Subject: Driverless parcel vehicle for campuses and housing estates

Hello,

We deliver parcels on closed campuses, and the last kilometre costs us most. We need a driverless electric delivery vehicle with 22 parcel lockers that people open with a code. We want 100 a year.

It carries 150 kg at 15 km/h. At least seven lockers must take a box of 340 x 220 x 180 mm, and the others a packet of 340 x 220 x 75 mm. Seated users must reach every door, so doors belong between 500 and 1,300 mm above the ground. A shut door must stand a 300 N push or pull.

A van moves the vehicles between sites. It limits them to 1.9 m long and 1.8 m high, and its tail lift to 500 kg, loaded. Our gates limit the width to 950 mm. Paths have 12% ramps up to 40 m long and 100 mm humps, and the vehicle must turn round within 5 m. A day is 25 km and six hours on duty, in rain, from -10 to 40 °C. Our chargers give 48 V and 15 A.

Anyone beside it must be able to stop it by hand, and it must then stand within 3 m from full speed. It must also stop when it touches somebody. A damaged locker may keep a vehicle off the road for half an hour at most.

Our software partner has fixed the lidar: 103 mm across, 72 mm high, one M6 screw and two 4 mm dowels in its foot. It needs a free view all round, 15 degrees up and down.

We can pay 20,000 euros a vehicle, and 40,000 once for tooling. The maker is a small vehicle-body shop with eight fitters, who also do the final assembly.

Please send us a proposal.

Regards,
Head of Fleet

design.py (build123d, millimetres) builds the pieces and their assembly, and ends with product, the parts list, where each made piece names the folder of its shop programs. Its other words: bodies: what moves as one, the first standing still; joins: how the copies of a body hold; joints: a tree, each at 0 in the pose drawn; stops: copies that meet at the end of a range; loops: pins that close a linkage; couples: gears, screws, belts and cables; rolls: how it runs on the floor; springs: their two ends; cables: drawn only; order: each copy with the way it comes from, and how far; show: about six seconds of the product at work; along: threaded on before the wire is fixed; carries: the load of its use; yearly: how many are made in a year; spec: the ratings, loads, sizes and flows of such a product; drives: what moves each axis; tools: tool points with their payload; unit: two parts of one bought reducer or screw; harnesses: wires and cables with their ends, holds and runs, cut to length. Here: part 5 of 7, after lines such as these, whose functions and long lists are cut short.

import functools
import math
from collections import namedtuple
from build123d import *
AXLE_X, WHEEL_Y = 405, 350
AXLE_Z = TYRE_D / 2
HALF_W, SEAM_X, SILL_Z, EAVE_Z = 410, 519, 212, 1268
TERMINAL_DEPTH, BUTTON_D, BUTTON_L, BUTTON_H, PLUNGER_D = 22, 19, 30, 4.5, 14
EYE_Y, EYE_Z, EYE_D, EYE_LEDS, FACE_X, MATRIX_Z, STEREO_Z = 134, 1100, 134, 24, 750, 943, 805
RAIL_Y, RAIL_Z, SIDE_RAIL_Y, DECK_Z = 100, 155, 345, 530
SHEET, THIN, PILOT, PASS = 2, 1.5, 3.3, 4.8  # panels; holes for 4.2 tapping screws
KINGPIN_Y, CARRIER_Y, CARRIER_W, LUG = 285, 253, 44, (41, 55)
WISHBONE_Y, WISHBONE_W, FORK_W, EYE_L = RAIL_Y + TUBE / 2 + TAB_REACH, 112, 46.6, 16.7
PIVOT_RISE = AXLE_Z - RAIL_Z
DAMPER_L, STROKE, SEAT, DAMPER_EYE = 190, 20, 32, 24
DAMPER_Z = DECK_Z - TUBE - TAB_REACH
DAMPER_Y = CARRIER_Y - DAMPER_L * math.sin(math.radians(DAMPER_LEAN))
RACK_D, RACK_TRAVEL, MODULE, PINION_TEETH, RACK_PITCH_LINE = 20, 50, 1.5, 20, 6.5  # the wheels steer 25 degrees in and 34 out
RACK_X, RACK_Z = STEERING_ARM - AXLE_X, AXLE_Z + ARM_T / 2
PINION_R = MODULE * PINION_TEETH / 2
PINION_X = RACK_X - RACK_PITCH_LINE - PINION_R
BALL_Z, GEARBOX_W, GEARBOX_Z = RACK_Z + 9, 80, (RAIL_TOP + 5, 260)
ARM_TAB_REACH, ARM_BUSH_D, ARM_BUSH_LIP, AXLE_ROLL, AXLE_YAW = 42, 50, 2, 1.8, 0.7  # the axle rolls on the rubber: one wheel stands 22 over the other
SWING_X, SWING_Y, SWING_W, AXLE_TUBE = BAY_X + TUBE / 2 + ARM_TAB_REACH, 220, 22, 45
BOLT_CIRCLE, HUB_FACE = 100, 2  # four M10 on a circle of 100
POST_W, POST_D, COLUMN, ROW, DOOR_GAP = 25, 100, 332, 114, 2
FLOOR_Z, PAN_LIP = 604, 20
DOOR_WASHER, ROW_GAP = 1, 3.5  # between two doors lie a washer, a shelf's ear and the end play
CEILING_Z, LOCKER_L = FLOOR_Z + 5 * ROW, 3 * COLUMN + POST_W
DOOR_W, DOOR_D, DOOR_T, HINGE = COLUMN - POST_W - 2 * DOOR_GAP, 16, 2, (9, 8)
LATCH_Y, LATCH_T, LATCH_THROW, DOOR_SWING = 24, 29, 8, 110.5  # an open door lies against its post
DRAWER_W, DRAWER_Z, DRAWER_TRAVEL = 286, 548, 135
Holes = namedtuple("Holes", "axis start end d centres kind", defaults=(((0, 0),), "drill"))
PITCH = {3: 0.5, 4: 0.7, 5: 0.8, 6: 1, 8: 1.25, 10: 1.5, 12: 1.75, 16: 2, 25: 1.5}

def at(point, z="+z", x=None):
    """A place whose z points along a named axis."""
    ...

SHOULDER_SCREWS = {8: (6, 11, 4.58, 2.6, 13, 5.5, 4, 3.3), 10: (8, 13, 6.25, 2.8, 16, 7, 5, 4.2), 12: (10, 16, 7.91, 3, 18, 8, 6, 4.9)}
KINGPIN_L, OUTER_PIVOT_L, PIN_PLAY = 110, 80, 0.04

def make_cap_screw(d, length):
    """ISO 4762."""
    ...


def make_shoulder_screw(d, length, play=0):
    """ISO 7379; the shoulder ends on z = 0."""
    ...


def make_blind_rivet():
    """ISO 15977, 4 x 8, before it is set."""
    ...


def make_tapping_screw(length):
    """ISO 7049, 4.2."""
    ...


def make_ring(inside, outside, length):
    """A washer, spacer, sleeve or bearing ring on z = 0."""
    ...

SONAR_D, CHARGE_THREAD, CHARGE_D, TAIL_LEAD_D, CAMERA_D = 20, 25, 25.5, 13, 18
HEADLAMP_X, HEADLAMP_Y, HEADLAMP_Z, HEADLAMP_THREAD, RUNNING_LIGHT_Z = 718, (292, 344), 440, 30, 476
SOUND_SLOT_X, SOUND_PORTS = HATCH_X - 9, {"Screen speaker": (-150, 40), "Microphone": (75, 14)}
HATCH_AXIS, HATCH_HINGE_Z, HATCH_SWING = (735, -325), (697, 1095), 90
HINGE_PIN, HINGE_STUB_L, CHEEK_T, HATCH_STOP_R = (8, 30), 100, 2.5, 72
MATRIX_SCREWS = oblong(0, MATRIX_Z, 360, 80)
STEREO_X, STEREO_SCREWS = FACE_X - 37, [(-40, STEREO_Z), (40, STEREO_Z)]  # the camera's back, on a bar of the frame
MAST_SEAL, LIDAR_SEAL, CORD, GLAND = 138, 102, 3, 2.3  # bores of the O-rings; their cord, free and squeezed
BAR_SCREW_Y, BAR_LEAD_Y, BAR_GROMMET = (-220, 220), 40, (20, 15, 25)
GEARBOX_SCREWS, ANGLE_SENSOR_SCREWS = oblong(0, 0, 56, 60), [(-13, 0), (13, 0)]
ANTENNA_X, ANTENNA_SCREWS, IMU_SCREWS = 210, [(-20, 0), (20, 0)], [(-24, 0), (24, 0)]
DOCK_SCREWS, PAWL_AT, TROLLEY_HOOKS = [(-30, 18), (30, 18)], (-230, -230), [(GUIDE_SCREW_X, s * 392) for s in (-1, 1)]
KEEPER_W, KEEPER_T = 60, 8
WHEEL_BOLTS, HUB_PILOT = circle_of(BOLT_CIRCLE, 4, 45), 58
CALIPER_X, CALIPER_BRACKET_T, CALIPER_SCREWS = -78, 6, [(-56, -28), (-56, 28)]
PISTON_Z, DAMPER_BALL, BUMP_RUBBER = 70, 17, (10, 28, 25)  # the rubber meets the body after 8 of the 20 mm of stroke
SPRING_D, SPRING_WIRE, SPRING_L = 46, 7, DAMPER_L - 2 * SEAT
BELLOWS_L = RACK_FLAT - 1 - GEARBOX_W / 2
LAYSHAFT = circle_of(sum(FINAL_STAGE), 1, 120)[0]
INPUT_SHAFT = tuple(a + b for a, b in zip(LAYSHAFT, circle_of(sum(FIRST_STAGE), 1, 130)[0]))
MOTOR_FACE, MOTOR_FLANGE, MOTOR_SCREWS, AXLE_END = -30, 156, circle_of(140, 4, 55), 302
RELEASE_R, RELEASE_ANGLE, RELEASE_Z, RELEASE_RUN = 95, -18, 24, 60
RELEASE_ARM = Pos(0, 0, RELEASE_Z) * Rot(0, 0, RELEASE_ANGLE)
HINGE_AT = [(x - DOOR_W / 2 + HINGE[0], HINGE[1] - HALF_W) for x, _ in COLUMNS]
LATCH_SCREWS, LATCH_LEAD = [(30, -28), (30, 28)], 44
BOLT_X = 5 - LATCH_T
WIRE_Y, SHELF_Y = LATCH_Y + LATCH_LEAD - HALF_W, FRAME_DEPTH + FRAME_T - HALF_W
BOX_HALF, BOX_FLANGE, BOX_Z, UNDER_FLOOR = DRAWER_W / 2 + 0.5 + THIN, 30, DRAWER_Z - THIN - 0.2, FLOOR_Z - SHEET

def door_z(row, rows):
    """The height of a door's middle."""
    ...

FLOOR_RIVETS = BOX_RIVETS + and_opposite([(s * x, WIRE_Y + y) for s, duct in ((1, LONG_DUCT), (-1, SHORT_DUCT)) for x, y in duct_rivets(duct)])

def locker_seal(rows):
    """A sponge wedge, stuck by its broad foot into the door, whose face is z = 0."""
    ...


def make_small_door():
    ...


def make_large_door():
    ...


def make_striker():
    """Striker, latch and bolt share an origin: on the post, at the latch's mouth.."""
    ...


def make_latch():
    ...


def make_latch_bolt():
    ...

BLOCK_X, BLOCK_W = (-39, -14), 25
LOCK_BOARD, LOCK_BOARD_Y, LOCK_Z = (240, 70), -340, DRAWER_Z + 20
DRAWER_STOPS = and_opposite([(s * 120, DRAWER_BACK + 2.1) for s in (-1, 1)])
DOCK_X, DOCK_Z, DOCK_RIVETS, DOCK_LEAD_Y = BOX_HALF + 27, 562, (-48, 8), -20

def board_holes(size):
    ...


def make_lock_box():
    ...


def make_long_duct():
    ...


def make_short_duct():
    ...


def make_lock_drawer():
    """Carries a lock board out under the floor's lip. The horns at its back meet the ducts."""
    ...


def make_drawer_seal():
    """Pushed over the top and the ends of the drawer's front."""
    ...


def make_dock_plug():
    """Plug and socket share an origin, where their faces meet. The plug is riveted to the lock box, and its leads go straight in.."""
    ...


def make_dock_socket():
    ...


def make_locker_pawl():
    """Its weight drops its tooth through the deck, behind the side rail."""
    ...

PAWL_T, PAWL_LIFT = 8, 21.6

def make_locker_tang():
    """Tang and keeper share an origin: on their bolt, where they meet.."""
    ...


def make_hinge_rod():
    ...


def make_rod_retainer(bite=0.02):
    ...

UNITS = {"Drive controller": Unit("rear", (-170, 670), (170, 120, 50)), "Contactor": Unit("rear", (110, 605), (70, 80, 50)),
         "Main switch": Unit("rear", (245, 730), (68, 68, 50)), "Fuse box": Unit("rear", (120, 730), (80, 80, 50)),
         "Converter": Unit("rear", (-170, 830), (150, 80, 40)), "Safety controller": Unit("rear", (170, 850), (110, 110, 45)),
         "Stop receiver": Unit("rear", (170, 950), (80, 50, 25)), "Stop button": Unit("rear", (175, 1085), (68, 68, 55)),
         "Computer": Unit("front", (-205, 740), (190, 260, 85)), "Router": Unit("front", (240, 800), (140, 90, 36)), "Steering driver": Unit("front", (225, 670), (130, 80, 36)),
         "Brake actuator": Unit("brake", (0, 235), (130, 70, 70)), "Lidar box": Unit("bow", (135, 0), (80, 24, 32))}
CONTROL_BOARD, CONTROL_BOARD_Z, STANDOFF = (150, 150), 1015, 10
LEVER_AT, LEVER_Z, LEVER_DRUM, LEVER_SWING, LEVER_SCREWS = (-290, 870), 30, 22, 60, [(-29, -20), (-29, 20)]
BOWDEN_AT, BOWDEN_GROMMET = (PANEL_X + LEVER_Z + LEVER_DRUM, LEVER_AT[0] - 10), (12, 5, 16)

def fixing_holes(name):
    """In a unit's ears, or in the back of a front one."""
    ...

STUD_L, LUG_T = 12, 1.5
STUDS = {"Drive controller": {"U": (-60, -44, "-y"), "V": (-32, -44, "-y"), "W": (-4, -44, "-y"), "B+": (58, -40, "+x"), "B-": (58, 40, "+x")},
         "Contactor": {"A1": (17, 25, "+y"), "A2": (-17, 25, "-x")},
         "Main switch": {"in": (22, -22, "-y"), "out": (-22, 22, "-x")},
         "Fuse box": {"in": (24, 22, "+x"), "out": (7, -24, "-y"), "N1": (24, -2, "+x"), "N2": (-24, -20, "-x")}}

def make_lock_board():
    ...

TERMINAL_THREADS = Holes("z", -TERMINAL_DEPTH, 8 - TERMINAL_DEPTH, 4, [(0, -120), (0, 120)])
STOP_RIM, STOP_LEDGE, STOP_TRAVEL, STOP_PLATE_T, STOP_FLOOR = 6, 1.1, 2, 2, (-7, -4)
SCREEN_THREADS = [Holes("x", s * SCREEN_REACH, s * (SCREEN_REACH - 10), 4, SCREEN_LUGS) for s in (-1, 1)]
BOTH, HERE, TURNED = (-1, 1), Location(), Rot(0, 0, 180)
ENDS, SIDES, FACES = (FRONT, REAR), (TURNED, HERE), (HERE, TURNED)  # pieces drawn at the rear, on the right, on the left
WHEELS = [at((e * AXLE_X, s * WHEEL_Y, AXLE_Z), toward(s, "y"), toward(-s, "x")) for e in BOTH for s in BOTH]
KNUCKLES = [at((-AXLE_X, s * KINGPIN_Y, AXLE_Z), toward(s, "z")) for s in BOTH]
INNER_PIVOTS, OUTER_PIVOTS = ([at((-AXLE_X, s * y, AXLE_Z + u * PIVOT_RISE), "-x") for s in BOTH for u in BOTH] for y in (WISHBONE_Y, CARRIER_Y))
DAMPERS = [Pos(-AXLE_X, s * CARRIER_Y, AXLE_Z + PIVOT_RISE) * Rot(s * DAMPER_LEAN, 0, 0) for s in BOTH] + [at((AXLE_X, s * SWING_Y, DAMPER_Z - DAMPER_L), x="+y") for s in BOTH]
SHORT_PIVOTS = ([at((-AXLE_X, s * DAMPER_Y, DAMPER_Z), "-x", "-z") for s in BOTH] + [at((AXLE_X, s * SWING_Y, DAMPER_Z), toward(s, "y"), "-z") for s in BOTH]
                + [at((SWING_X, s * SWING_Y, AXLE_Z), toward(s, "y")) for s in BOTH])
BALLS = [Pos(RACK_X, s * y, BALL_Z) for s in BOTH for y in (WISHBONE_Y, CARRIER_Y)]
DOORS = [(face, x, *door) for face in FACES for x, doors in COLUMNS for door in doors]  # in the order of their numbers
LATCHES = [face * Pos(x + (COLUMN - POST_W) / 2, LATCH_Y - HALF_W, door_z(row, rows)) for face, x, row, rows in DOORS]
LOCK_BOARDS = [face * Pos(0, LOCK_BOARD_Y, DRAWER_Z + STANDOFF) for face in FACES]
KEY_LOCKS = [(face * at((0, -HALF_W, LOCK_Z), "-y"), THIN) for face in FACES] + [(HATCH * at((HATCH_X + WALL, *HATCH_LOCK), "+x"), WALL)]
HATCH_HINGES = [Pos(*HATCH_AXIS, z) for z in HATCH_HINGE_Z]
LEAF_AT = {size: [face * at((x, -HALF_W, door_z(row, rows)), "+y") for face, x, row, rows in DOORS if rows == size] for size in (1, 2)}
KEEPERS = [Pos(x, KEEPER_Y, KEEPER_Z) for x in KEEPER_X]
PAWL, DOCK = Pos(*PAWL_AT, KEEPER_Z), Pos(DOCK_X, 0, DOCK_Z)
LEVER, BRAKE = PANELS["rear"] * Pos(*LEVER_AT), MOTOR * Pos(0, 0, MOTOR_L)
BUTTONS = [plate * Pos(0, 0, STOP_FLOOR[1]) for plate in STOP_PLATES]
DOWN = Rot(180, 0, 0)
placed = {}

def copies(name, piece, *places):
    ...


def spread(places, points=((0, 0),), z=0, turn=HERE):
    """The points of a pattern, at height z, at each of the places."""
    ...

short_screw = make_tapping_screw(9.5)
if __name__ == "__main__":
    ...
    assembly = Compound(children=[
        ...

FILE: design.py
        *copies("Locker tang", make_locker_tang(), *KEEPERS, PAWL * at((5, 0, 0), x="+y")),  # Locker tang
        *copies("Locker pawl", make_locker_pawl(), PAWL),  # Locker pawl
        *copies("Pawl screw", make_shoulder_screw(10, 10), PAWL * at((5, 0, 0), "-x")),  # Pawl screw
        *copies("Locker washer", make_ring(8.4, 16, 1.6), *[keeper * at((0, KEEPER_T, 0), "+y") for keeper in KEEPERS]),  # Locker washer
        *copies("Locker bolt", make_cap_screw(8, 20), *[keeper * at((0, KEEPER_T + 1.6, 0), "+y") for keeper in KEEPERS]),  # Locker bolt
        *copies("Small door", make_small_door(), *LEAF_AT[1]),  # Small door
        *copies("Large door", make_large_door(), *LEAF_AT[2]),  # Large door
        *copies("Small door seal", locker_seal(1), *LEAF_AT[1]),  # Small door seal
        *copies("Large door seal", locker_seal(2), *LEAF_AT[2]),  # Large door seal
        *copies("Striker", make_striker(), *LATCHES),  # Striker
        *copies("Latch", make_latch(), *LATCHES),  # Latch
        *copies("Latch bolt", make_latch_bolt(), *LATCHES),  # Latch bolt
        *copies("Latch screw", make_tapping_screw(38), *[latch * at((-LATCH_T, y, z), "-x") for latch in LATCHES for y, z in LATCH_SCREWS]),  # Latch screw
        *copies("Door washer", make_ring(5.3, 10, DOOR_WASHER), *[face * Pos(x - DOOR_W / 2 + HINGE[0], HINGE[1] - HALF_W, FLOOR_Z + row * ROW) for face, x, row, _ in DOORS]),  # Door washer
        *copies("Top washer", make_ring(5.3, 10, SHEET), *spread(FACES, HINGE_AT, CEILING_Z + DOOR_WASHER - ROW_GAP)),  # Top washer
        *copies("Retainer washer", make_ring(5.3, 8, 1.9), *spread(FACES, HINGE_AT, FLOOR_Z - 2 * SHEET)),  # Retainer washer
        *copies("Hinge rod", make_hinge_rod(), *spread(FACES, HINGE_AT, CEILING_Z + SHEET)),  # Hinge rod
        *copies("Rod retainer", make_rod_retainer(), *spread(FACES, HINGE_AT, FLOOR_Z - 2 * SHEET, DOWN)),  # Rod retainer
        *copies("Lock box", make_lock_box()),  # Lock box
        *copies("Long duct", make_long_duct(), *spread(FACES, [(0, WIRE_Y)])),  # Long duct
        *copies("Short duct", make_short_duct(), *spread(FACES, [(0, WIRE_Y)], turn=TURNED)),  # Short duct
        *copies("Lock drawer", make_lock_drawer(), *FACES),  # Lock drawer
        *copies("Drawer seal", make_drawer_seal(), *FACES),  # Drawer seal
        *copies("Drawer stop", make_ring(3, 4.2, STANDOFF), *spread([HERE], DRAWER_STOPS, BOX_Z)),  # Drawer stop
        *copies("Floor rivet", make_blind_rivet(), *spread([HERE], FLOOR_RIVETS, UNDER_FLOOR - THIN, DOWN)),  # Floor rivet
        *copies("Dock plug", make_dock_plug(), DOCK),  # Dock plug
        *copies("Dock rivet", make_blind_rivet(), *[at((BOX_HALF - THIN, y, DOCK_Z), "-x") for y in DOCK_RIVETS]),  # Dock rivet
        *copies("Dock socket", make_dock_socket(), DOCK),  # Dock socket
        *copies("Dock screw", short_screw, *[Pos(DOCK_X + x, y, DECK_Z + SHEET + 3) for x, y in DOCK_SCREWS]),  # Dock screw
        *copies("Lock board", make_lock_board(), *LOCK_BOARDS),  # Lock board
        *copies("Lock standoff", make_ring(3, 4.2, STANDOFF), *spread(LOCK_BOARDS, board_holes(LOCK_BOARD), -STANDOFF)),  # Lock standoff
        *copies("Lock board screw", make_cap_screw(3, 8), *spread(LOCK_BOARDS, board_holes(LOCK_BOARD), 1.6)),  # Lock board screw
    ])


# ---- Product


def every(*names):
    return [f"{name}-{k + 1}" for name in names for k in range(len(placed.get(name, ())))]


def share(k, of, *names):
    """The k-th of equal shares of each piece's copies."""
    return [copy for name in names for copy in every(name)[k * len(every(name)) // of:(k + 1) * len(every(name)) // of]]


def some(name, *numbers):
    return [f"{name}-{n}" for n in numbers]


def place_of(copy):
    name, number = copy.rsplit("-", 1)
    return placed[name][int(number) - 1]


def made(material, finish, *names, **words):
    return {name: {"folder": name.lower().replace(" ", "_"), "material": material, "finish": finish, **words} for name in names}


def standard(title, *names, **words):
    return {name: {"bought": title, **words} for name in names}


def bought(title, *parts, **words):
    """The parts (name, material, finish, grams) of one unit."""
    return {name: {"bought": title, "material": material, "finish": finish, "grams": grams, **words} for name, material, finish, grams in parts}


def threads(*holes, male=False):
    point = lambda axis, along, u, v: {"x": [along, u, v], "y": [u, along, v], "z": [u, v, along]}[axis]
    return [{"male": male, "d": h.d, "pitch": PITCH.get(h.d, 1), "from": point(h.axis, h.start, *c), "to": point(h.axis, h.end, *c)} for h in holes for c in h.centres]


def shoulder_screw(name, d, length, grams):
    thread, tip, _, neck_l = SHOULDER_SCREWS[d][:4]
    return bought(f"shoulder screw {d} x {length}, M{thread}, ISO 7379, 12.9", (name, "alloy steel 12.9", "blackened steel", grams), threads=threads(Holes("z", -neck_l, -tip, thread), male=True))


def stud_threads(name):
    face = UNITS[name].size[2]
    return threads(Holes("z", face, face + STUD_L, 6, [stud[:2] for stud in STUDS[name].values()]), male=True)


def back_threads(name):
    return threads(Holes("z", 0, 10, 5, fixing_holes(name)))


def joined(how, first, second):
    """Joins copies to copies; the shorter list is shared out evenly."""
    most = max(len(first), len(second))
    return [[first[k * len(first) // most], second[k * len(second) // most], how] for k in range(most)] if first and second else []


def put(copies_, way=None, travel=80, **words):
    way = Plane(way).z_dir if isinstance(way, Location) else way
    return {"put": [copies_] if isinstance(copies_, str) else copies_, **({"from": [round(v, 5) for v in way], "travel": travel} if way else {}), **words}


def group(name, way, travel, *steps, **words):
    """Steps done aside, and the step that brings them in."""
    return [{"group": name, "steps": list(steps)}, put("@" + name, way, travel, **words)]


def joint(name, kind, on, point, axis, **words):
    return {"name": name, "type": kind, "on": on, "moves": name, "at": list(point), "axis": list(axis), **words}


def swing_range(pivot, eye, top):
    """The angles of an arm at the two ends of its damper's stroke."""
    a, b = math.dist(pivot, eye), math.dist(pivot, top)
    angle = lambda length: math.degrees(math.acos((a * a + b * b - length * length) / (2 * a * b)))
    return [round(angle(DAMPER_L) - angle(DAMPER_L + s * STROKE), 2) for s in (1, -1)]


X, Y, Z = Vector(1, 0, 0), Vector(0, 1, 0), Vector(0, 0, 1)
STEEL, ALLOY, BAR, PROFILE = "mild steel S235", "aluminium 5052-H32", "aluminium 6061-T6", "aluminium 6063-T6"
SILVER, BLACK, DARK = "#b9bbbd paint", "#101114 paint", "black plastic"
HANDS = ("left", "right")
HOODS = ["Camera hood-1", "Camera hood-2", "Nose camera hood-1", "Camera hood-3"]
HOOD_BEDS = ["Hood bed-1", "Hood bed-2", "Nose hood bed-1", "Hood bed-3"]
LEAVES = [f"{('Small', 'Large')[d[3] - 1]} door-{sum(e[3] == d[3] for e in DOORS[:k + 1])}" for k, d in enumerate(DOORS)]
POSTS = [[f"Hinge post-{k + 1}", f"Latch post-{2 * k + 1}", f"Middle post-{k + 1}", f"Latch post-{2 * k + 2}"] for k in (0, 1)]
SEALS = [leaf.replace("-", " seal-") for leaf in LEAVES]
DOOR_FRAMES = [[f"Outer door frame-{2 * k + 1}", f"Middle door frame-{k + 1}", f"Outer door frame-{2 * k + 2}"] for k in (0, 1)]
SHELF_COLUMNS = [round((face * Pos(x, 0)).position.X / COLUMN) + 1 for face, x, row, _ in DOORS if row]
HINGE_POSTS = [POSTS[k // 11][x // COLUMN + 1] for k, (_, x, *_) in enumerate(DOORS)]
TRANSAXLE, DRIVE_MOTOR = "transaxle gearbox 18:1 with differential and drum brakes", "brushless motor 48 V 1.5 kW with encoder and 16 N m spring brake with cable release"
KEYPAD, PUSH_BUTTON = "keypad terminal with display 12 V, RS-485", "momentary push button 19 mm, raised head, IP65, two changeover contacts 24 V 3 A, tabs 2.8"
FRONT_SWING = swing_range((WISHBONE_Y, AXLE_Z + PIVOT_RISE), (CARRIER_Y, AXLE_Z + PIVOT_RISE), (DAMPER_Y, DAMPER_Z))
REAR_SWING = swing_range((SWING_X, AXLE_Z), (AXLE_X, DAMPER_Z - DAMPER_L), (AXLE_X, DAMPER_Z))
LOCK = round(math.degrees(RACK_TRAVEL / PINION_R), 1)

pieces = {
    **made(STEEL, BLACK, "Lower rail", "Bumper tube", "Tie tube", "Frame post", "Wishbone rail", "Side rail", "Cross member", "Tower post", "Roof bow", "Roof rail", "Pivot tab", "Arm tab", "Rack plate",
           "Battery tray", "Sensor plate", "Mast bracket", "Upper roller block", "Wishbone web", "Wishbone sleeve", "Wishbone eye", "Long cable rail", "Short cable rail", "Locker keeper",
           "Camera stub", "Camera bar", "Hinge stub", "Hinge cheek", "Liner stay"),
    **made("structural steel S355", "zinc steel", "Knuckle", "Steering arm", "Caliper bracket", "Locker guide", "Lower cheek"),
    **made("stainless steel 420", "stainless steel", "Brake disc"),
    **made("stainless spring steel 301", "stainless steel", "Cover clip", flexible=True),
    **made("structural steel S355", "nickel", "Wishbone pivot tube", "Arm pivot tube"),
    **made(STEEL, "zinc steel", "Bearing spacer", "Locker pawl"),
    **made("steel C45", "blackened steel", "Rack", "Pinion"),
    **made("phosphor bronze", "bronze", "Rack guide"),
    **made("stainless steel 304", "stainless steel", "Hinge rod"),
    **made(BAR, "aluminium", "Carrier", "Hub", "Rack housing", "Trailing arm", "Axle cap"),
    **made(BAR, BLACK, "Mast", "Lidar cap"),
    **made(BAR, SILVER, "Lower roller block", "Locker tang"),
    **made(PROFILE, SILVER, "Hinge post", "Latch post", "Middle post", "Locker runner"),
    **made(ALLOY, SILVER, "Skirt left", "Skirt right", "Header", "Locker floor", "Locker ceiling", "Partition", "Back wall", "Shelf", "Small door", "Large door", "Striker", "Lock box", "Lock drawer", "Number plate",
           "Outer door frame", "Middle door frame", "Upper cheek"),
    **made(ALLOY, BLACK, "Deck", "Long duct", "Short duct", "Front bulkhead", "Rear bulkhead", "Service cover", "Sun shade"),
    **made(ALLOY, "aluminium", "Brake panel", "Front floor", "Rear floor", "Hinge arm", "Screen frame", "Terminal clamp"),
    **made("ABS", SILVER, "Front shell", "Rear shell", "Screen door", "Wheel cover"),
    **made("ASA", BLACK, "Roof"), **made("resin", BLACK, "Camera hood", "Nose camera hood"),
    **made("resin", "#f5b800 paint", "Stop bezel"), **made("ASA", "#c1121c paint", "Stop plate"),
    **made("ABS", DARK, "Shell block", "Roof block"),
    **made("ASA", "#0a0a0c plastic", "Face mask", "Bumper insert", "Port hood"),
    **made(ALLOY, "#55564c paint", "Lamp carrier left", "Lamp carrier right"),
    **made("PP", DARK, "Arch liner"),
    **made("PC", "#000000 clear", "Window"), **made("PC", "smoked clear", "Front lens"),
    **made("acrylic", "#e8301f plastic", "Wheel inlay", "Tail lens left", "Tail lens right"),
    **made("acrylic", "#b9b690 plastic", "Signal lens left", "Signal lens right"),
    **made("acrylic", "#5a1414 plastic", "Brake light guide"),
    **made("acrylic", "#cfd8ff plastic", "Eye ring"),
    **made("FR4", "green", "Control board", "Lock board", "Eye board"),
    **standard("TAPPING 4.2x9.5", "Deck screw", "Liner screw", "Bulkhead screw", "Brake panel screw", "Unit screw", "Skirt screw", "Sill screw", "Header screw", "Dock screw", "Release screw"),
    **standard("blind rivet 4 x 8, dome, aluminium, grip 3 to 5", "Floor rivet", "Dock rivet", material="aluminium AlMg3.5", finish="aluminium", grams=0.7),
    **standard("ISO4762 M5x10", "Unit bolt", "Front unit bolt", "Cover screw", "Stay screw"), **standard("CLINCH M5", "Clinch nut"), **standard("TAPPING 4.2x13", "Foot screw"),
    **standard("ISO4762 M4x50", "Fan screw"), **standard("TAPPING 4.2x38", "Latch screw"), **standard("ISO4762 M4x25", "Plate screw"),
    **standard("ISO10511 M4", "Plate nut", "Fan nut", "Speaker nut"), **standard("ISO7040 M6", "Hinge nut"),
    **standard("ISO4762 M3x8", "Control board screw", "Eye screw", "Shade screw", "Lock board screw"), **standard("ISO4762 M3x10", "Lens screw"),
    **bought("EPDM sealing washer 3.1 x 8 x 1", ("Lens washer", "rubber EPDM", "black rubber", 0.05)),
    **standard("ISO4762 M4x8", "Matrix screw", "Terminal screw"), **standard("ISO4762 M4x10", "Sensor screw", "Screen screw"), **standard("ISO4762 M4x12", "Angle sensor screw", "Speaker screw"),
    **standard("ISO4762 M5x16", "Steering motor screw", "Disc screw"), **standard("ISO4762 M6x12", "Shell screw"),
    **standard("ISO4762 M6x16", "Housing screw", "Drive motor screw", "Mast screw", "Lidar screw"),
    **standard("ISO4762 M6x10", "Contact bar screw", "Camera screw"), **standard("ISO7089 M8", "Locker washer"),
    **standard(f"ORING {MAST_SEAL}x{CORD}", "Mast seal"), **standard(f"ORING {LIDAR_SEAL}x{CORD}", "Lidar seal"),
    **standard("ISO4762 M8x20", "Battery bolt", "Caliper screw"), **standard("ISO4762 M8x25", "Inner joint screw"), **standard("ISO4762 M8x40", "Outer joint screw"), **standard("ISO4762 M8x100", "Axle clamp screw"),
    **standard("ISO4762 M10x50", "Short pivot bolt"), **standard("ISO4762 M10x60", "Cap pivot bolt"),
    **standard("ISO4762 M10x140", "Inner pivot bolt"), **standard("ISO4017 M10x20", "Wheel bolt"), **bought("hardened washer 17 x 30 x 5, 45 HRC", ("Spindle washer", "steel C45", "blackened steel", 19)),
    **shoulder_screw("Kingpin", 12, KINGPIN_L, 120), **shoulder_screw("Outer pivot bolt", 10, OUTER_PIVOT_L, 64), **shoulder_screw("Roof screw", 8, 30, 19), **shoulder_screw("Pawl screw", 10, 10, 20.4),
    **shoulder_screw("Hinge pin", *HINGE_PIN, 19), **shoulder_screw("Hinge stop", *HINGE_PIN, 19), **bought("nylon shoulder bush 8 x 10 x 4.5, collar 16 x 7.4", ("Hinge bush", "PA6", DARK, 1.4)),
    **bought("anti-theft screw M8 x 20 with a coded socket", ("Locker bolt", "stainless steel", "stainless steel", 14), threads=threads(Holes("z", 0, -20, 8), male=True)),
    **standard("ISO7040 M8", "Outer joint nut", "Outer pivot nut", "Battery nut"), **standard("ISO7040 M10", "Inner pivot nut", "Kingpin nut", "Short pivot nut", "Cap pivot nut"),
    **standard("ISO7040 M16", "Spindle nut"), **standard("ISO4035 M8", "Jam nut"), **standard("ISO4035 M12", "Roller nut"), **standard("ROD M8x70", "Tie rod"),
    **standard("ISO2338 4x12", "Lidar dowel"), **standard("INSERT M6x10", "Shell insert", "Roof insert"),
    **standard("STANDOFF M3x10", "Control standoff", "Lock standoff", "Drawer stop"), **standard("MAGNET 10x3", "Angle magnet"),
    **standard("BEARING 6005", "Hub bearing inner", "Hub bearing outer"), **standard("BEARING 6805", "Pinion bearing inner", "Pinion bearing outer"),
    **standard("flanged composite bush 10 x 12 x 9, flange 18", "Carrier bush", material="steel with bronze and PTFE lining", finish="tin-plated steel", grams=3.4),
    **standard("flanged composite bush 15 x 17 x 9, flange 23", "Wishbone bush", material="steel with bronze and PTFE lining", finish="tin-plated steel", grams=4.8),
    **standard("flanged composite bush 12 x 14 x 17, flange 20", "Kingpin bush", material="steel with bronze and PTFE lining", finish="tin-plated steel", grams=6.8),
    **standard("grooved pin 5 x 28, ISO 8740", "Rack stop pin", material="steel", finish="steel", grams=4.3),

    **bought("serrated flange nut M6, class 8, zinc plated, DIN 6923", ("Stud nut", "steel, class 8", "zinc steel", 3.8), threads=threads(Holes("z", 0, 6, 6))),
    **bought("spacer ring 25 x 28 x 3", ("Pinion spacer", "steel", "steel", 3)),
    **bought("voided rubber half bush 50 x 15 x 11 with lip, 80 N/mm across the voids", ("Trailing arm bush", "rubber NR", "black rubber", 25)),
    **bought("floating hydraulic brake caliper, piston 30, for a 160 x 4 disc", ("Brake caliper", "aluminium", BLACK, 420),
             threads=threads(Holes("y", CALIPER_BRACKET_T / 2, CALIPER_BRACKET_T / 2 + 16, 8, CALIPER_SCREWS))),
    **bought("spacer sleeve 8.2 x 11 x 3", ("Ball spacer", "steel", "zinc steel", 1)),
    **bought("nylon spacer 4.5 x 9 x 14", ("Plate spacer", "PA6", DARK, 0.7)),
    **bought("nylon washer 5.3 x 8 x 1.9", ("Retainer washer", "PA6", DARK, 0.06)),
    **bought("nylon washer 5.3 x 10 x 1", ("Door washer", "PA6", DARK, 0.06)), **bought("nylon spacer 5.3 x 10 x 2", ("Top washer", "PA6", DARK, 0.12)),
    **bought("push-on retainer for a 5 mm shaft", ("Rod retainer", "spring steel", "zinc steel", 0.12), ("Plate retainer", "spring steel", "zinc steel", 0.12), flexible=True),
    **bought("adhesive board post M3 x 10", ("Eye post", "PA6", "white plastic", 1.2), threads=threads(Holes("z", 0, 8, 3))),
    **bought("rubber grommet for a 30 mm hole, 30 x 24, 2 mm panel", ("Deck grommet", "rubber", "black rubber", 4.2), flexible=True),
    **bought("rubber grommet for a 30 mm hole, 30 x 24, 1.5 mm panel", ("Floor grommet", "rubber", "black rubber", 4), flexible=True),
    **bought("rubber grommet for a 20 mm hole, 20 x 15, 2 mm panel", ("Bumper grommet", "rubber", "black rubber", 2), flexible=True),
    **bought("rubber grommet for a 12 mm hole, 12 x 5, 1.5 mm panel", ("Release grommet", "rubber", "black rubber", 1.1), flexible=True),
    **bought("rubber insulating cap for an M6 stud", ("Stud cap", "rubber", "black rubber", 3), flexible=True),
    **bought("EPDM foam edge seal for 1.5 mm sheet", ("Floor seal", "foam", "black rubber", 20), flexible=True),
    **bought("nylon snap bush for a 16 mm hole, bore 12.7", ("Cable bush", "PA6", DARK, 0.7), flexible=True),
    **bought("floating blind-mate plug, 4 poles, 5 A, sealed, takes up 4 mm", ("Dock plug", "PA6", DARK, 70)),
    **bought("blind-mate socket, 4 poles, 5 A, sealed", ("Dock socket", "PA6", DARK, 70)),
    **bought("self-adhesive soft EPDM foam strip 8 x 3, 4 kPa", ("Door gasket", "foam", "black rubber", 6)),
    **bought("self-adhesive closed-cell EPDM foam strip 8 x 3", ("Screen gasket", "foam", "black rubber", 4)),
    **bought("self-adhesive sponge EPDM wedge profile 9.5 x 21.5, 30 N/m, 0.75 m", ("Small door seal", "rubber EPDM", "black rubber", 38), flexible=True),
    **bought("self-adhesive sponge EPDM wedge profile 9.5 x 21.5, 30 N/m, 1 m", ("Large door seal", "rubber EPDM", "black rubber", 50), flexible=True),
    **bought("EPDM edge seal for 1.5 mm sheet", ("Drawer seal", "rubber EPDM", "black rubber", 3), flexible=True),
    **bought("clear silicone potting compound", ("Tail potting", "silicone rubber", "clear", 10)),
    **bought("polyurethane panel adhesive, 2 mm bed", ("Screen frame bed", "rubber", "black rubber", 45)),
    **bought("toughened glass disc 140 x 3, anti-reflection coated", ("Port glass", "glass", "clear", 115)),
    **bought("self-adhesive closed-cell EPDM foam strip 12 x 8, 4.5 m", ("Roof seal", "foam", "black rubber", 65)),
    **bought("polyurethane glazing adhesive, 2 mm bed", *((name, "rubber", "black rubber", grams) for name, grams in (("Window bed", 140), ("Lens bed", 19), ("Bumper bed", 55)))),
    **bought("polyurethane adhesive, 1.5 mm bed", ("Hood bed", "rubber", "black rubber", 6), ("Nose hood bed", "rubber", "black rubber", 6)),
    **bought("rubber blanking plug for a 25 mm hole", ("Mast plug", "rubber EPDM", "black rubber", 8)),
    **bought("nylon washer 8.4 x 24 x 3", ("Roof washer", "PA6", DARK, 1.4)),
    **bought("double-sided acrylic foam tape 12 x 1.1", ("Mask tape", "foam", "black rubber", 6)),
    **bought("rack bellows 34 to 20, with ear clamps", ("Bellows", "rubber CR", "black rubber", 20), flexible=True),
    **bought("steering joint ISO 12240-4, SI8, with M8 socket", ("Rod end", "steel", "zinc steel", 33), threads=threads(Holes("x", 36, 20, 8))),
    **bought("steering joint ISO 12240-4, SI8, with M8 socket", ("Rod end ball", "bearing steel", "chrome", 10)),
    # The empty vehicle just closes the tender springs (528 N); 150 kg sink it by 5.5, and with the rubber a corner takes over 4 kN before the stroke ends.
    **bought("coil-over damper 190 x 40 with ball eyes and bump rubber, two-rate spring 22 and 70 N/mm, 150 long when free", ("Damper body", "steel", BLACK, 280), ("Damper rod", "steel", "chrome", 170),
             ("Road spring", "spring steel", "red paint", 300), ("Bump rubber", "rubber NR", "black rubber", 15), ("Damper ball", "bearing steel", "chrome", 16)),
    **bought("brushless planetary gear motor 48 V 150 W, 30:1, with Hall sensors", ("Steering motor", "aluminium", BLACK, 1900), ("Steering shaft", "steel", "steel", 120)),
    **bought("absolute magnetic angle sensor, multi-turn, 5 V", ("Angle sensor", "aluminium", "aluminium", 70), threads=threads(Holes("z", 0, 10, 4, ANGLE_SENSOR_SCREWS))),
    **bought(TRANSAXLE, ("Transaxle case", "aluminium", "grey paint", 6500), threads=threads(Holes("y", MOTOR_FACE, MOTOR_FACE + 12, 6, [(INPUT_SHAFT[0] + u, INPUT_SHAFT[1] + v) for u, v in MOTOR_SCREWS]))),
    **bought(TRANSAXLE, ("Half shaft", "steel", "blackened steel", 2600), threads=threads(Holes("z", HUB_FACE, HUB_FACE - 16, 10, WHEEL_BOLTS))),
    **bought(TRANSAXLE, ("Differential", "steel", "steel", 2200), ("Layshaft", "steel", "steel", 800), ("Input shaft", "steel", "steel", 200),
             ("Axle bearing", "bearing steel", "steel", 70), ("Axle seal", "rubber NBR", "black rubber", 8)),
    **bought(DRIVE_MOTOR, ("Drive stator", "aluminium", BLACK, 4700), ("Drive rotor", "steel", "steel", 2150), ("Parking brake", "steel", "zinc steel", 2600),
             ("Release arm", "steel", "zinc steel", 150), ("Motor encoder", "aluminium", DARK, 100)),
    **bought("Bowden control lever with a detent at each end, 23 mm pull", ("Release housing", "PA6", DARK, 110), ("Release lever", "aluminium", "red paint", 50)),
    **bought("tubeless tyre 120/80-10 on a steel rim, 4 x 100", ("Tyre", "rubber NR", "black rubber", 3700), ("Rim", "steel", BLACK, 2800)),
    **bought("lithium iron phosphate battery 48 V 60 Ah with fuses, protection board and thermistor", ("Battery", "steel", "#24262b paint", 32000)),
    **bought("safety contact edge 620 mm, 8k2", ("Contact rail", "aluminium", BLACK, 300), threads=threads(Holes("x", 0, 10, 6, [(y, 0) for y in BAR_SCREW_Y]))),
    **bought("safety contact edge 620 mm, 8k2", ("Contact bar", "rubber EPDM", "#33383f rubber", 600)),
    **bought("brushless motor controller 48 V, 40 A rated, 110 A peak, CAN, precharge, safe torque off, brake output", ("Drive controller", "aluminium", "aluminium", 1300), threads=stud_threads("Drive controller")),
    **bought("contactor 100 A with mirror contact, coil 12 V", ("Contactor", "PBT", DARK, 400), threads=stud_threads("Contactor")),
    **bought("battery isolator switch 100 A", ("Main switch", "PBT", "red plastic", 250), threads=stud_threads("Main switch")),
    **bought("fuse box 58 V, fuses 50 A, 2 x 7.5 A and 3 A, with negative bar", ("Fuse box", "PBT", DARK, 300), threads=stud_threads("Fuse box")),
    **bought("DC-DC converter 48 V to 12 V 360 W, soft start, outputs fused 4 x 7.5 A and 3 A", ("Converter", "aluminium", "aluminium", 800)),
    **bought("sealed two-circuit electro-hydraulic brake actuator 12 V, CAN and run input, pressure limiter in the rear circuit", ("Brake actuator", "aluminium", "grey paint", 1800)),
    **bought("fanless GPU computer 12 V 70 W", ("Computer", "aluminium", "dark grey paint", 4200), threads=back_threads("Computer")),
    **bought("5G router with dual satellite receiver 12 V 8 W", ("Router", "aluminium", "dark grey paint", 450), threads=back_threads("Router")),
    **bought("servo driver 48 V, 5 A rated, 15 A peak, CAN, inrush limiter", ("Steering driver", "aluminium", BLACK, 400), threads=back_threads("Steering driver")),
    **bought("two-channel safety controller 12 V with edge inputs, contactor feedback, reset and a relay output with 2.5 s off-delay", ("Safety controller", "PC", "yellow plastic", 350)),
    **bought("radio stop receiver 12 V with its aerial, two break contacts", ("Stop receiver", "PC", "yellow plastic", 90)),
    **bought("lidar interface box 12 V, Ethernet", ("Lidar box", "ABS", DARK, 60)),
    **bought("emergency stop station, two break contacts", ("Stop button", "PC", "red plastic", 180)),
    **bought("waterproof loudspeaker 76 mm, 8 ohm 5 W, IP67, with rim gasket", ("Speaker", "ABS", DARK, 150)),
    **bought("boxed loudspeaker 54 x 39, 8 ohm 2 W, IP67 membrane, adhesive rim", ("Screen speaker", "ABS", DARK, 25)),
    **bought("microphone module 5 V, IP67 membrane, adhesive rim", ("Microphone", "ABS", DARK, 10)),
    **bought("fan 120 x 25 with finger guard, 12 V 5 W, IP55, 170 m3/h free, 90 Pa", ("Fan", "PBT", DARK, 170)),
    **bought("louvred inlet filter for a 120 fan, IP54, with G3 mat", ("Air filter", "ABS", DARK, 90), ("Filter mat", "foam", "grey fabric", 2)),
    **bought("combined satellite and 5G antenna, 100 mm", ("Antenna", "ASA", "white plastic", 220), threads=threads(Holes("z", 0, 10, 4, ANTENNA_SCREWS))),
    **bought("inertial measurement unit, USB", ("Inertial unit", "aluminium", "orange paint", 80), threads=threads(Holes("z", 0, 10, 4, IMU_SCREWS))),
    **bought("16-line spinning lidar 12 V 9 W", ("Lidar", "aluminium", "#0f2a33 plastic", 830), threads=threads(Holes("z", 0, 10, 6))),
    **bought("LED matrix 64 x 16, 12 V 15 W, RS-485", ("Text matrix", "PC", "#7f84e6 plastic", 450), threads=threads(Holes("z", 0, 8, 4, [(y, z - MATRIX_Z) for y, z in MATRIX_SCREWS]))),
    **bought("stereo and colour camera, USB", ("Stereo camera", "aluminium", DARK, 250), threads=threads(Holes("z", 0, 10, 6, STEREO_SCREWS))),
    **bought("face camera, USB", ("Face camera", "ABS", "grey plastic", 25)),
    **bought("fisheye camera 1080p, coax", ("Roof camera", "aluminium", DARK, 25)),
    **bought("ultrasonic sensor 12 V, IP67, M8 socket", ("Sonar", "PBT", DARK, 15)), **bought("ultrasonic sensor 12 V, IP67, radial M8 socket", ("Side sonar", "PBT", DARK, 15)),
    **bought("flexible LED strip 12 V 3 W, white, IP67, moulded lead", ("Running light", "PC", "#d8d8cc plastic", 25)),
    **bought("LED dipped-beam headlamp module 12 V 5 W, IP67, barrel M30 x 1", ("Headlamp", "aluminium", "#8f9186 plastic", 45), threads=threads(Holes("z", 0, -22, HEADLAMP_THREAD), male=True)),
    **bought("panel nut M30 x 1", ("Headlamp nut", "aluminium", "aluminium", 6), threads=threads(Holes("z", 0, 5, HEADLAMP_THREAD))),
    **bought("LED strip 12 V 5 W, red and amber, moulded lead", ("Tail light", "PC", "white plastic", 30)),
    **bought("flexible LED strip 12 V 5 W, red", ("Brake light", "PC", "white plastic", 35)),
    **bought(KEYPAD, ("Terminal", "stainless steel", "#8f908c paint", 600), threads=threads(TERMINAL_THREADS)), **bought(KEYPAD, ("Terminal display", "glass", "#14162e plastic", 30)),
    **bought(PUSH_BUTTON, ("Push button", "stainless steel", "stainless steel", 18), threads=threads(Holes("z", 0, -15, BUTTON_D), male=True)),
    **bought(PUSH_BUTTON, ("Button plunger", "stainless steel", "stainless steel", 4)),
    **bought("self-adhesive sponge EPDM wedge profile 7 x 8, 30 N/m, 0.3 m", ("Stop gasket", "rubber EPDM", "black rubber", 5), flexible=True),
    **bought("charge socket 58 V 15 A with flap, barrel M25 x 1.5", ("Charge socket", "PA6", DARK, 90), threads=threads(Holes("z", 0, -26, CHARGE_THREAD), male=True)),
    **bought("panel nut M25 x 1.5", ("Socket nut", "PA6", DARK, 3), threads=threads(Holes("z", 0, 6, CHARGE_THREAD))),
    **bought("open-frame touchscreen 19 inch with side brackets and USB audio, 12 V 25 W", ("Touchscreen", "glass", "#151c1a plastic", 3200), threads=threads(*SCREEN_THREADS)),
    **bought("cylinder cam lock, barrel 19", ("Key lock", "zinc", "chrome", 30), threads=threads(Holes("z", 0, -21.9, 19), male=True)),
    **bought("cylinder cam lock, barrel 19", ("Lock plug", "brass", "chrome", 20), ("Lock cam", "steel", "zinc steel", 15), ("Drawer cam", "steel", "zinc steel", 15)),
    **bought("panel nut M19 x 1", ("Lock ring", "steel", "zinc steel", 4), ("Button nut", "steel", "zinc steel", 4), threads=threads(Holes("z", 0, -3, 19))),
    **bought("stud track roller 40 x 14, M12", ("Roller", "bearing steel", "steel", 160), threads=threads(Holes("z", BLOCK_X[1], BLOCK_X[0] - 8, 12), male=True)),
}

COVER = ("Tyre", "Rim", "Wheel bolt", "Wheel cover", "Wheel inlay", "Cover clip")
DAMPER = ("Damper body", "Damper rod", "Road spring", "Bump rubber", "Damper ball")
PANES, BEDS = ("Window", "Front lens", "Bumper insert"), ("Window bed", "Lens bed", "Bumper bed")
# The locker block rolls out to the left once its two bolts are out and its pawl is lifted, and unplugs itself; fans and rollers turn. All stand with the frame here
bodies = {
    "frame": every("Lower rail"),
    "steering": every("Pinion", "Pinion spacer", "Pinion bearing inner", "Steering shaft", "Angle magnet"),
    "rack": every("Rack", "Rack stop pin", "Bellows", "Inner joint screw") + some("Rod end ball", 1, 3) + some("Ball spacer", 1, 3),
    "rear axle": every("Transaxle case", "Axle bearing", "Axle seal", "Trailing arm", "Trailing arm bush", "Axle cap", "Axle clamp screw", "Cap pivot bolt", "Cap pivot nut",
                       "Drive stator", "Parking brake", "Motor encoder", "Drive motor screw") + some("Damper ball", 5, 7),
    "differential": every("Differential"), "layshaft": every("Layshaft"), "rotor": every("Drive rotor", "Input shaft"),
}
joints = [
    joint("steering", "hinge", "frame", (PINION_X, 0, RACK_Z), Z, range=[-LOCK, LOCK]),
    joint("rack", "slide", "frame", (RACK_X, 0, RACK_Z), Y, range=[-RACK_TRAVEL, RACK_TRAVEL]),
    joint("rear axle", "ball", "frame", (SWING_X, 0, AXLE_Z), -Y, range={"turn": REAR_SWING, "lean": [-AXLE_ROLL, AXLE_ROLL], "tilt": [-AXLE_YAW, AXLE_YAW]}, holds_by="load"),  # it swings and rolls on its rubber bushes
    *(joint(name, "hinge", "rear axle", (AXLE_X + x, 0, AXLE_Z + z), -Y) for name, (x, z) in (("differential", (0, 0)), ("layshaft", LAYSHAFT), ("rotor", INPUT_SHAFT))),
]
stops = [{"joint": "rear axle.turn", "at": end, "between": ["Damper body-3", "Damper rod-3"]} for end in REAR_SWING]
loops = []
springs = [{"copy": f"Bellows-{k + 1}", "from": ["frame", [RACK_X, s * GEARBOX_W / 2, RACK_Z]], "to": ["rack", [RACK_X, s * (GEARBOX_W / 2 + BELLOWS_L), RACK_Z]]}
           for k, s in enumerate(BOTH)]
for k, (s, hand) in enumerate(zip(BOTH, HANDS)):
    for u, level in enumerate(("lower", "upper")):
        bodies[f"{hand} {level} wishbone"] = share(2 * k + u, 4, "Wishbone web", "Wishbone sleeve", "Wishbone eye", "Wishbone bush", "Outer pivot bolt", "Outer pivot nut")
    bodies[f"{hand} upper wishbone"] += some("Damper ball", 2 * k + 1)
    bodies[f"{hand} carrier"] = share(k, 2, "Carrier", "Carrier bush", "Kingpin", "Kingpin nut")
    bodies[f"{hand} knuckle"] = share(k, 2, "Knuckle", "Kingpin bush", "Steering arm", "Hub bearing inner", "Bearing spacer", "Spindle washer", "Spindle nut", "Caliper bracket", "Brake caliper", "Caliper screw",
                                      "Outer joint screw", "Outer joint nut") + share(2 * k + 1, 4, "Rod end ball", "Ball spacer")
    bodies[f"{hand} tie rod"] = share(k, 2, "Tie rod", "Rod end", "Jam nut")
    bodies[f"{hand} front wheel"] = share(k, 2, "Hub", "Hub bearing outer", "Brake disc", "Disc screw") + share(k, 4, *COVER)
    bodies[f"{hand} rear wheel"] = share(k, 2, "Half shaft") + share(k + 2, 4, *COVER)
    joints += [
        joint(f"{hand} lower wishbone", "hinge", "frame", INNER_PIVOTS[2 * k].position, X * s, range=FRONT_SWING, holds_by="load"),
        joint(f"{hand} upper wishbone", "hinge", "frame", INNER_PIVOTS[2 * k + 1].position, X * s),
        joint(f"{hand} carrier", "hinge", f"{hand} lower wishbone", OUTER_PIVOTS[2 * k].position, X * s),
        joint(f"{hand} knuckle", "hinge", f"{hand} carrier", KNUCKLES[k].position, Z),
        joint(f"{hand} tie rod", "ball", "rack", BALLS[2 * k].position, Y),
        joint(f"{hand} front wheel", "hinge", f"{hand} knuckle", WHEELS[k].position, -Y),
        joint(f"{hand} rear wheel", "hinge", "rear axle", WHEELS[k + 2].position, -Y),
    ]
    loops += [{"between": [f"{hand} upper wishbone", f"{hand} carrier"], "at": list(OUTER_PIVOTS[2 * k + 1].position), "axis": list(X)},
              {"between": [f"{hand} tie rod", f"{hand} knuckle"], "at": list(BALLS[2 * k + 1].position), "axis": list(Z), "type": "ball"}]
    stops += [{"joint": f"{hand} lower wishbone", "at": end, "between": share(k, 4, "Damper body", "Damper rod")} for end in FRONT_SWING]
for k, (damper, top) in enumerate(zip(DAMPERS, SHORT_PIVOTS)):
    name, plane = f"{HANDS[k % 2]} {('front', 'rear')[k // 2]} damper", Plane(damper)
    bodies[name], bodies[name + " rod"] = share(k, 4, "Damper body", "Road spring"), share(k, 4, "Damper rod", "Bump rubber")
    joints += [joint(name, "ball", "rear axle", plane.origin, plane.z_dir) if k > 1 else joint(name, "hinge", f"{HANDS[k]} upper wishbone", plane.origin, plane.x_dir),
               joint(name + " rod", "slide", name, plane.origin + plane.z_dir * PISTON_Z, plane.z_dir)]
    loops.append({"between": [name + " rod", "frame"], "at": list(top.position), "axis": list(plane.x_dir), **({"type": "ball"} if k > 1 else {})})
    springs.append({"copy": f"Road spring-{k + 1}", "from": [name, list(plane.origin + plane.z_dir * SEAT)], "to": [name + " rod", list(plane.origin + plane.z_dir * (SEAT + SPRING_L))]})

pieces.update(bought("solenoid locker latch 12 V 1 A with ejector and door switch", ("Latch", "steel", "zinc steel", 140), ("Latch bolt", "steel", "steel", 8)))
drives = [{"joint": "steering", "by": ["Steering motor-1", "Steering shaft-1"], "rated": 12, "peak": 30, "speed": 360},
          {"joint": "differential", "by": ["Drive stator-1", "Drive rotor-1"], "rated": 80, "peak": 220, "speed": 1070, "brake": True}]
# 15 km/h. Laden (435 kg) it climbs 6.5% without end; a 15% ramp asks 160 N m, and a start on it 208. Four brakes stop it at 0.4 g, in 2.2 m.
for k, ((face, x, row, rows), latch) in enumerate(zip(DOORS, LATCHES)):
    name, catch, bolt = f"door {k + 1:02}", f"latch {k + 1:02}", f"Latch bolt-{k + 1}"
    bodies[name], bodies[catch] = [LEAVES[k], SEALS[k], f"Striker-{k + 1}"], [bolt]
    joints += [joint(catch, "slide", "frame", (latch * Pos(BOLT_X, 9, 10)).position, Z, range=[0, LATCH_THROW]),
               joint(name, "hinge", "frame", (face * Pos(*HINGE_AT[x // COLUMN + 1], door_z(row, rows))).position, -Z, range=[0, DOOR_SWING], after={catch: LATCH_THROW}, holds_by=[bolt, f"Striker-{k + 1}"])]
    stops += [{"joint": name, "at": 0, "between": [f"Striker-{k + 1}", f"Latch-{k + 1}"]}, {"joint": name, "at": DOOR_SWING, "between": [LEAVES[k], HINGE_POSTS[k]]}]
    drives.append({"joint": catch, "by": [f"Latch-{k + 1}", bolt], "rated": 10, "peak": 15, "speed": 80})

bodies["pawl"] = every("Locker pawl")
bodies["screen door"] = every("Screen door", "Screen frame", "Screen frame bed", "Screen gasket", "Touchscreen", "Screen screw", "Face camera", *SOUND_PORTS, "Hinge arm", "Hinge bush") + share(2, 3, "Key lock", "Lock ring")
joints += [joint("pawl", "hinge", "frame", PAWL.position, -X, range=[0, PAWL_LIFT], holds_by="hand"),
           joint("screen door", "hinge", "frame", HATCH_HINGES[0].position, -Z, range=[0, HATCH_SWING], after={"rear key": 90}, holds_by=["Lock cam-1", "Rear shell-1"])]
stops += [{"joint": "pawl", "at": 0, "between": ["Locker pawl-1", "Deck-1"]}, {"joint": "pawl", "at": PAWL_LIFT, "between": ["Locker pawl-1", "Locker floor-1"]},
          {"joint": "screen door", "at": 0, "between": ["Screen door-1", "Door gasket-1"]}, {"joint": "screen door", "at": HATCH_SWING, "between": ["Hinge arm-1", "Hinge stop-1"]}]
# With the lever up, a dead vehicle can be pushed. The drive tries the brake before each trip, and doesn't start while it is released.
bodies["release lever"], bodies["release arm"] = every("Release lever"), every("Release arm")
joints += [joint("release lever", "hinge", "frame", (LEVER * Pos(0, 0, LEVER_Z)).position, -Y, range=[0, LEVER_SWING], holds_by=["Release housing-1", "Release lever-1"]),
           joint("release arm", "hinge", "rear axle", (BRAKE * RELEASE_ARM).position, -Y, range=[0, round(LEVER_SWING * LEVER_DRUM / RELEASE_R, 1)])]
stops += [{"joint": "release lever", "at": end, "between": ["Release lever-1", "Release housing-1"]} for end in (0, LEVER_SWING)]
pull = Plane(BRAKE * RELEASE_ARM)
bowden = {"d": 5, "finish": "black rubber", "through": [
    *([body, list(pull.from_local_coords((RELEASE_R, along, 0))), list(pull.y_dir)] for body, along in (("release arm", 0), ("rear axle", RELEASE_RUN + 10))),
    ["frame", [515, -232, 452], [0.7, -0.68, 0.2]], *([body, [*BOWDEN_AT, z], list(Z)] for body, z in (("frame", DECK_Z), ("frame", LEVER_AT[1] - 45), ("release lever", LEVER_AT[1])))]}
for k, (s, hand) in enumerate(zip(BOTH, HANDS)):
    name, drawer = f"{hand} drawer", f"Lock drawer-{k + 1}"
    bodies[name] = share(k, 2, "Lock drawer", "Drawer seal", "Lock board", "Lock standoff", "Lock board screw") + share(k, 3, "Key lock", "Lock ring")
    joints.append(joint(name, "slide", "frame", LOCK_BOARDS[k].position, Y * s, range=[0, DRAWER_TRAVEL], after={f"{hand} key": 90}, holds_by=[f"Drawer cam-{k + 1}", "Locker floor-1"]))
    stops += [{"joint": name, "at": 0, "between": [drawer, f"Drawer stop-{2 * k + 1}"]}, {"joint": name, "at": DRAWER_TRAVEL, "between": [drawer, f"Long duct-{k + 1}"]}]
for k, (name, on, cam) in enumerate((("left key", "left drawer", "Drawer cam-1"), ("right key", "right drawer", "Drawer cam-2"), ("rear key", "screen door", "Lock cam-1"))):
    bodies[name], plane = [f"Lock plug-{k + 1}", cam], Plane(KEY_LOCKS[k][0])
    joints.append(joint(name, "hinge", on, plane.origin, plane.z_dir, range=[0, 90], holds_by=[f"Key lock-{k + 1}", f"Lock plug-{k + 1}"]))

for k, name in enumerate(("front stop plate", "rear stop plate")):  # the button's spring and the gasket push the plate back out
    bodies[name], plane = share(k, 2, "Stop plate", "Plate retainer", "Button plunger"), Plane(BUTTONS[k])
    joints.append(joint(name, "slide", "frame", plane.origin, -plane.z_dir, range=[0, STOP_TRAVEL]))
    stops += [{"joint": name, "at": end, "between": [copy, f"Stop bezel-{k + 1}"]} for end, copy in ((0, f"Plate retainer-{4 * k + 1}"), (STOP_TRAVEL, f"Stop plate-{k + 1}"))]

# Screws in tapped metal get threadlocker. The keyed steering shaft is set in retaining compound, which leaves the mesh's side load to the pinion's own bearings.
joins = [
    # Frame: MIG
    *joined("weld", some("Side rail", 2), every("Locker keeper")), *joined("weld", every("Side rail"), every("Liner stay")),
    *(j for k in (0, 1) for j in (
        *joined("weld", share(k, 2, "Lower rail"), every("Bumper tube", "Rack plate", "Battery tray") + some("Tie tube", 1, 2, 3, 4, 5 + k) + some("Frame post", 1 + k, 3 + k, 7 + k) + some("Pivot tab", 4 * k + 1, 4 * k + 2)),
        *joined("weld", some("Frame post", 5 + k), some("Tie tube", 5 + k) + share(k, 2, "Arm tab")),
        *joined("weld", share(k, 2, "Wishbone rail"), some("Frame post", 1 + k, 3 + k) + some("Pivot tab", 4 * k + 3, 4 * k + 4)),
        *joined("weld", share(k, 2, "Side rail"), every("Cross member") + some("Tower post", 1 + k, 3 + k)),
        *joined("weld", share(k, 2, "Roof rail"), every("Roof bow") + some("Upper roller block", 1 + k, 3 + k)))),
    *joined("weld", some("Cross member", 1, 2, 3, 4), every("Frame post")), *joined("weld", some("Cross member", 5, 6), some("Pivot tab", *range(9, 17))),
    *([rail, member, "weld"] for rail in share(0, 2, "Long cable rail") for member in every("Cross member")), *([rail, bow, "weld"] for rail in share(1, 2, "Long cable rail") for bow in every("Roof bow")),
    *joined("weld", every("Short cable rail"), some("Cross member", 1, 2, 3, 4, 3, 4)),
    *joined("weld", some("Tower post", 1, 2), every("Camera stub")), *joined("weld", every("Camera bar"), every("Camera stub")),
    *joined("weld", some("Tower post", 3), every("Hinge stub")), *joined("weld", every("Hinge stub"), every("Hinge cheek")),
    *joined("weld", every("Locker runner"), every("Upper cheek")), *joined("weld", every("Locker guide"), every("Lower cheek")),
    *joined("weld", some("Roof bow", 1, 2), every("Tower post")), *joined("weld", every("Sensor plate"), some("Roof bow", 3, 4) + every("Mast bracket")),
    *(j for a, b in (("Wishbone web", "Wishbone sleeve"), ("Wishbone web", "Wishbone eye"), ("Knuckle", "Caliper bracket"), ("Knuckle", "Steering arm")) for j in joined("weld", every(a), every(b))),
    # Locker block: TIG stitches; a striker is welded at heel and toe
    *joined("weld", every("Locker floor"), POSTS[0] + POSTS[1] + every("Partition", "Back wall", "Lower roller block", "Locker tang")),
    *([frame, other, "weld"] for frames, posts in zip(DOOR_FRAMES, POSTS) for n, frame in enumerate(frames) for other in (*posts[n:n + 2], "Locker floor-1", "Locker ceiling-1")),
    *joined("weld", every("Shelf"), [DOOR_FRAMES[k // 11][x // COLUMN + 1] for k, (_, x, row, _) in enumerate(DOORS) if row]),
    *joined("glue", LEAVES, SEALS), *joined("glue", every("Lock drawer"), every("Drawer seal")),
    *joined("weld", every("Locker ceiling"), POSTS[0] + POSTS[1] + every("Locker runner")), *(j for posts in (POSTS[0], POSTS[1][::-1]) for j in joined("weld", every("Partition"), posts)),
    *([f"Shelf-{k + 1}", f"Partition-{column + n}", "weld"] for k, column in enumerate(SHELF_COLUMNS) for n in (1, 2)), *joined("weld", LEAVES, every("Striker")),
    *joined("weld", every("Shelf"), [post for post, door in zip(HINGE_POSTS, DOORS) if door[2]]),
    *joined("stake", every("Floor rivet"), every("Locker floor")), *joined("stake", every("Dock rivet"), every("Dock plug")),
    *(j for a, b in (("Wishbone sleeve", "Wishbone bush"), ("Carrier", "Carrier bush"), ("Knuckle", "Kingpin bush"), ("Trailing arm", "Trailing arm bush"), ("Hub", "Hub bearing outer"),
                     ("Rack housing", "Rack guide"), ("Rack", "Rack stop pin"), ("Pinion", "Pinion bearing inner"), ("Rack housing", "Pinion bearing outer"), ("Rack", "Bellows"), ("Shell block", "Shell insert"), ("Roof block", "Roof insert"),
                     ("Mast", "Lidar dowel"), ("Mast", "Lidar seal"), ("Mast", "Mast plug"), ("Hinge arm", "Hinge bush"), ("Hinge rod", "Rod retainer"), ("Stop plate", "Plate retainer"), ("Lock drawer", "Lock standoff"), ("Lock box", "Drawer stop"))
      for j in joined("press", every(a), every(b))),
    *joined("press", every("Front bulkhead", "Rear bulkhead"), every("Control standoff")), *joined("press", every("Front bulkhead", "Rear bulkhead", "Rear bulkhead", "Brake panel"), every("Clinch nut")),
    *joined("press", [f"{name}-1" for name, studs in STUDS.items() for _ in studs], every("Stud cap")), *joined("glue", every("Front floor", "Rear floor"), every("Floor seal")),
    *joined("glue", every("Front shell", "Rear shell", "Rear shell"), every("Sonar")), *joined("glue", every("Skirt left", "Skirt right"), every("Side sonar")),
    *joined("snap", every("Rim"), every("Cover clip")), *joined("snap", every("Locker floor"), every("Cable bush")),
    # Bodywork: methacrylate, polyurethane for the glazing, adhesive film under bezels
    *joined("glue", every("Front shell"), every(*BEDS) + share(0, 2, "Shell block", "Terminal", "Stop bezel")),
    *joined("glue", every("Rear shell"), every("Tail lens left", "Tail lens right", "Signal lens left", "Signal lens right", "Tail light", "Tail potting", "Brake light guide", "Charge socket", "Door gasket")
            + share(1, 2, "Shell block", "Terminal", "Stop bezel")),
    *joined("glue", every("Face mask"), every("Mask tape", "Eye ring", "Eye post")), *joined("glue", every("Window"), every("Mask tape", "Port hood")), *joined("glue", every("Port hood"), every("Port glass")),
    *joined("glue", every("Screen door"), every("Screen frame bed", "Screen gasket", "Face camera", *SOUND_PORTS)), *joined("glue", every(*PANES), every(*BEDS)),
    *joined("glue", every("Roof"), HOOD_BEDS), *joined("glue", HOODS, HOOD_BEDS), *joined("glue", HOODS, every("Roof camera")),
    *joined("glue", every("Screen frame"), every("Screen frame bed")), *joined("weld", every("Screen frame"), every("Hinge arm")),
    *(j for name in ("Front lens", "Running light") for j in joined("glue", every("Lamp carrier left", "Lamp carrier right"), every(name))),
    *(j for a, b in (("Brake light guide", "Brake light"), ("Stop bezel", "Stop gasket"), ("Stop plate", "Button plunger"), ("Roof", "Roof block"), ("Roof", "Roof seal"), ("Lidar", "Lidar cap"), ("Wheel cover", "Wheel inlay"), ("Wheel cover", "Cover clip"), ("Steering shaft", "Angle magnet"), ("Steering shaft", "Pinion"))
      for j in joined("glue", every(a), every(b))),
]


def bolted(k, name, places):
    """A pivot's bolt and its nut."""
    return [put(f"{name} bolt-{k + 1}", places[k], 150), put(f"{name} nut-{k + 1}", places[k] * DOWN, 25)]


def bushed(k, name, places):
    return [put(f"{name} bush-{2 * k + 1}", places[k], 30), put(f"{name} bush-{2 * k + 2}", places[k] * DOWN, 30)]


def roller_steps(*shares):
    return [put(share(k, of, name), X * e * side, 45) for (k, of), e in zip(shares, BOTH) for name, side in (("Roller", 1), ("Roller nut", -1))]


def frame_steps():
    return [put(every("Lower rail")), put(every("Tie tube", "Bumper tube"), Z), put(every("Rack plate", "Battery tray"), Z), put(every("Frame post"), Z), put(every("Wishbone rail"), Z, 260),
            put(some("Pivot tab", 1, 2, 3, 4), -Y), put(some("Pivot tab", 5, 6, 7, 8), Y), put(every("Arm tab"), X),
            put(some("Cross member", 1, 2, 3, 4), Z), put(every("Side rail"), Z), put(every("Locker keeper"), -Y), put(some("Cross member", 5, 6), Z), put(some("Pivot tab", *range(9, 17)), -Z),
            put(every("Tower post"), Z), put(some("Roof bow", 1, 2), Z), put(every("Roof rail"), Z), put(some("Roof bow", 3, 4), Z), put("Sensor plate-1", Z), put("Mast bracket-1", Z),
            put(share(1, 2, "Long cable rail"), Z), put(share(0, 2, "Long cable rail") + every("Short cable rail"), path=[[0, 0, -60], [1400, 0, 0]]), put(every("Upper roller block"), -Z),
            put(every("Camera stub"), -X), put("Camera bar-1", -X), put(every("Hinge stub"), X), put(every("Hinge cheek"), X), put(every("Liner stay"), -Z),
            *roller_steps((4, 6), (5, 6))]


def steering_steps():
    """The gear is built on the bench, where an anvil backs the lower bearing, and goes in whole."""
    through_bay, from_side = [[0, 0, 58], [-PINION_X, 0, 0], [0, -600, 0]], [[0, 0, 22], [58, 0, 0], [0, 0, -18], [0, -600, 0]]
    bearing = lambda k: share(k, 2, "Pinion bearing inner", "Pinion bearing outer")
    return [put("Angle sensor-1", Z), put(every("Angle sensor screw"), -Z),
            *group("steering gear", None, 0, put("Rack housing-1"), put("Rack guide-1", -Y), put("Rack guide-2", Y), put(bearing(1), Z), put("Pinion spacer-2", Z), put("Rack-1", Y, 300),
                   *group("pinion", Z, 80, put("Pinion-1"), put("Pinion spacer-1", Z), put(bearing(0), Z)),
                   put(every("Rack stop pin"), Z), path=from_side),
            put(every("Housing screw"), -Z), put("Bellows-1", -Y, 130), put("Bellows-2", Y, 130),
            *group("steering motor", None, 0, put(every("Steering motor", "Steering shaft")), put("Angle magnet-1", -Z), path=through_bay), put(every("Steering motor screw"), Z, 200)]
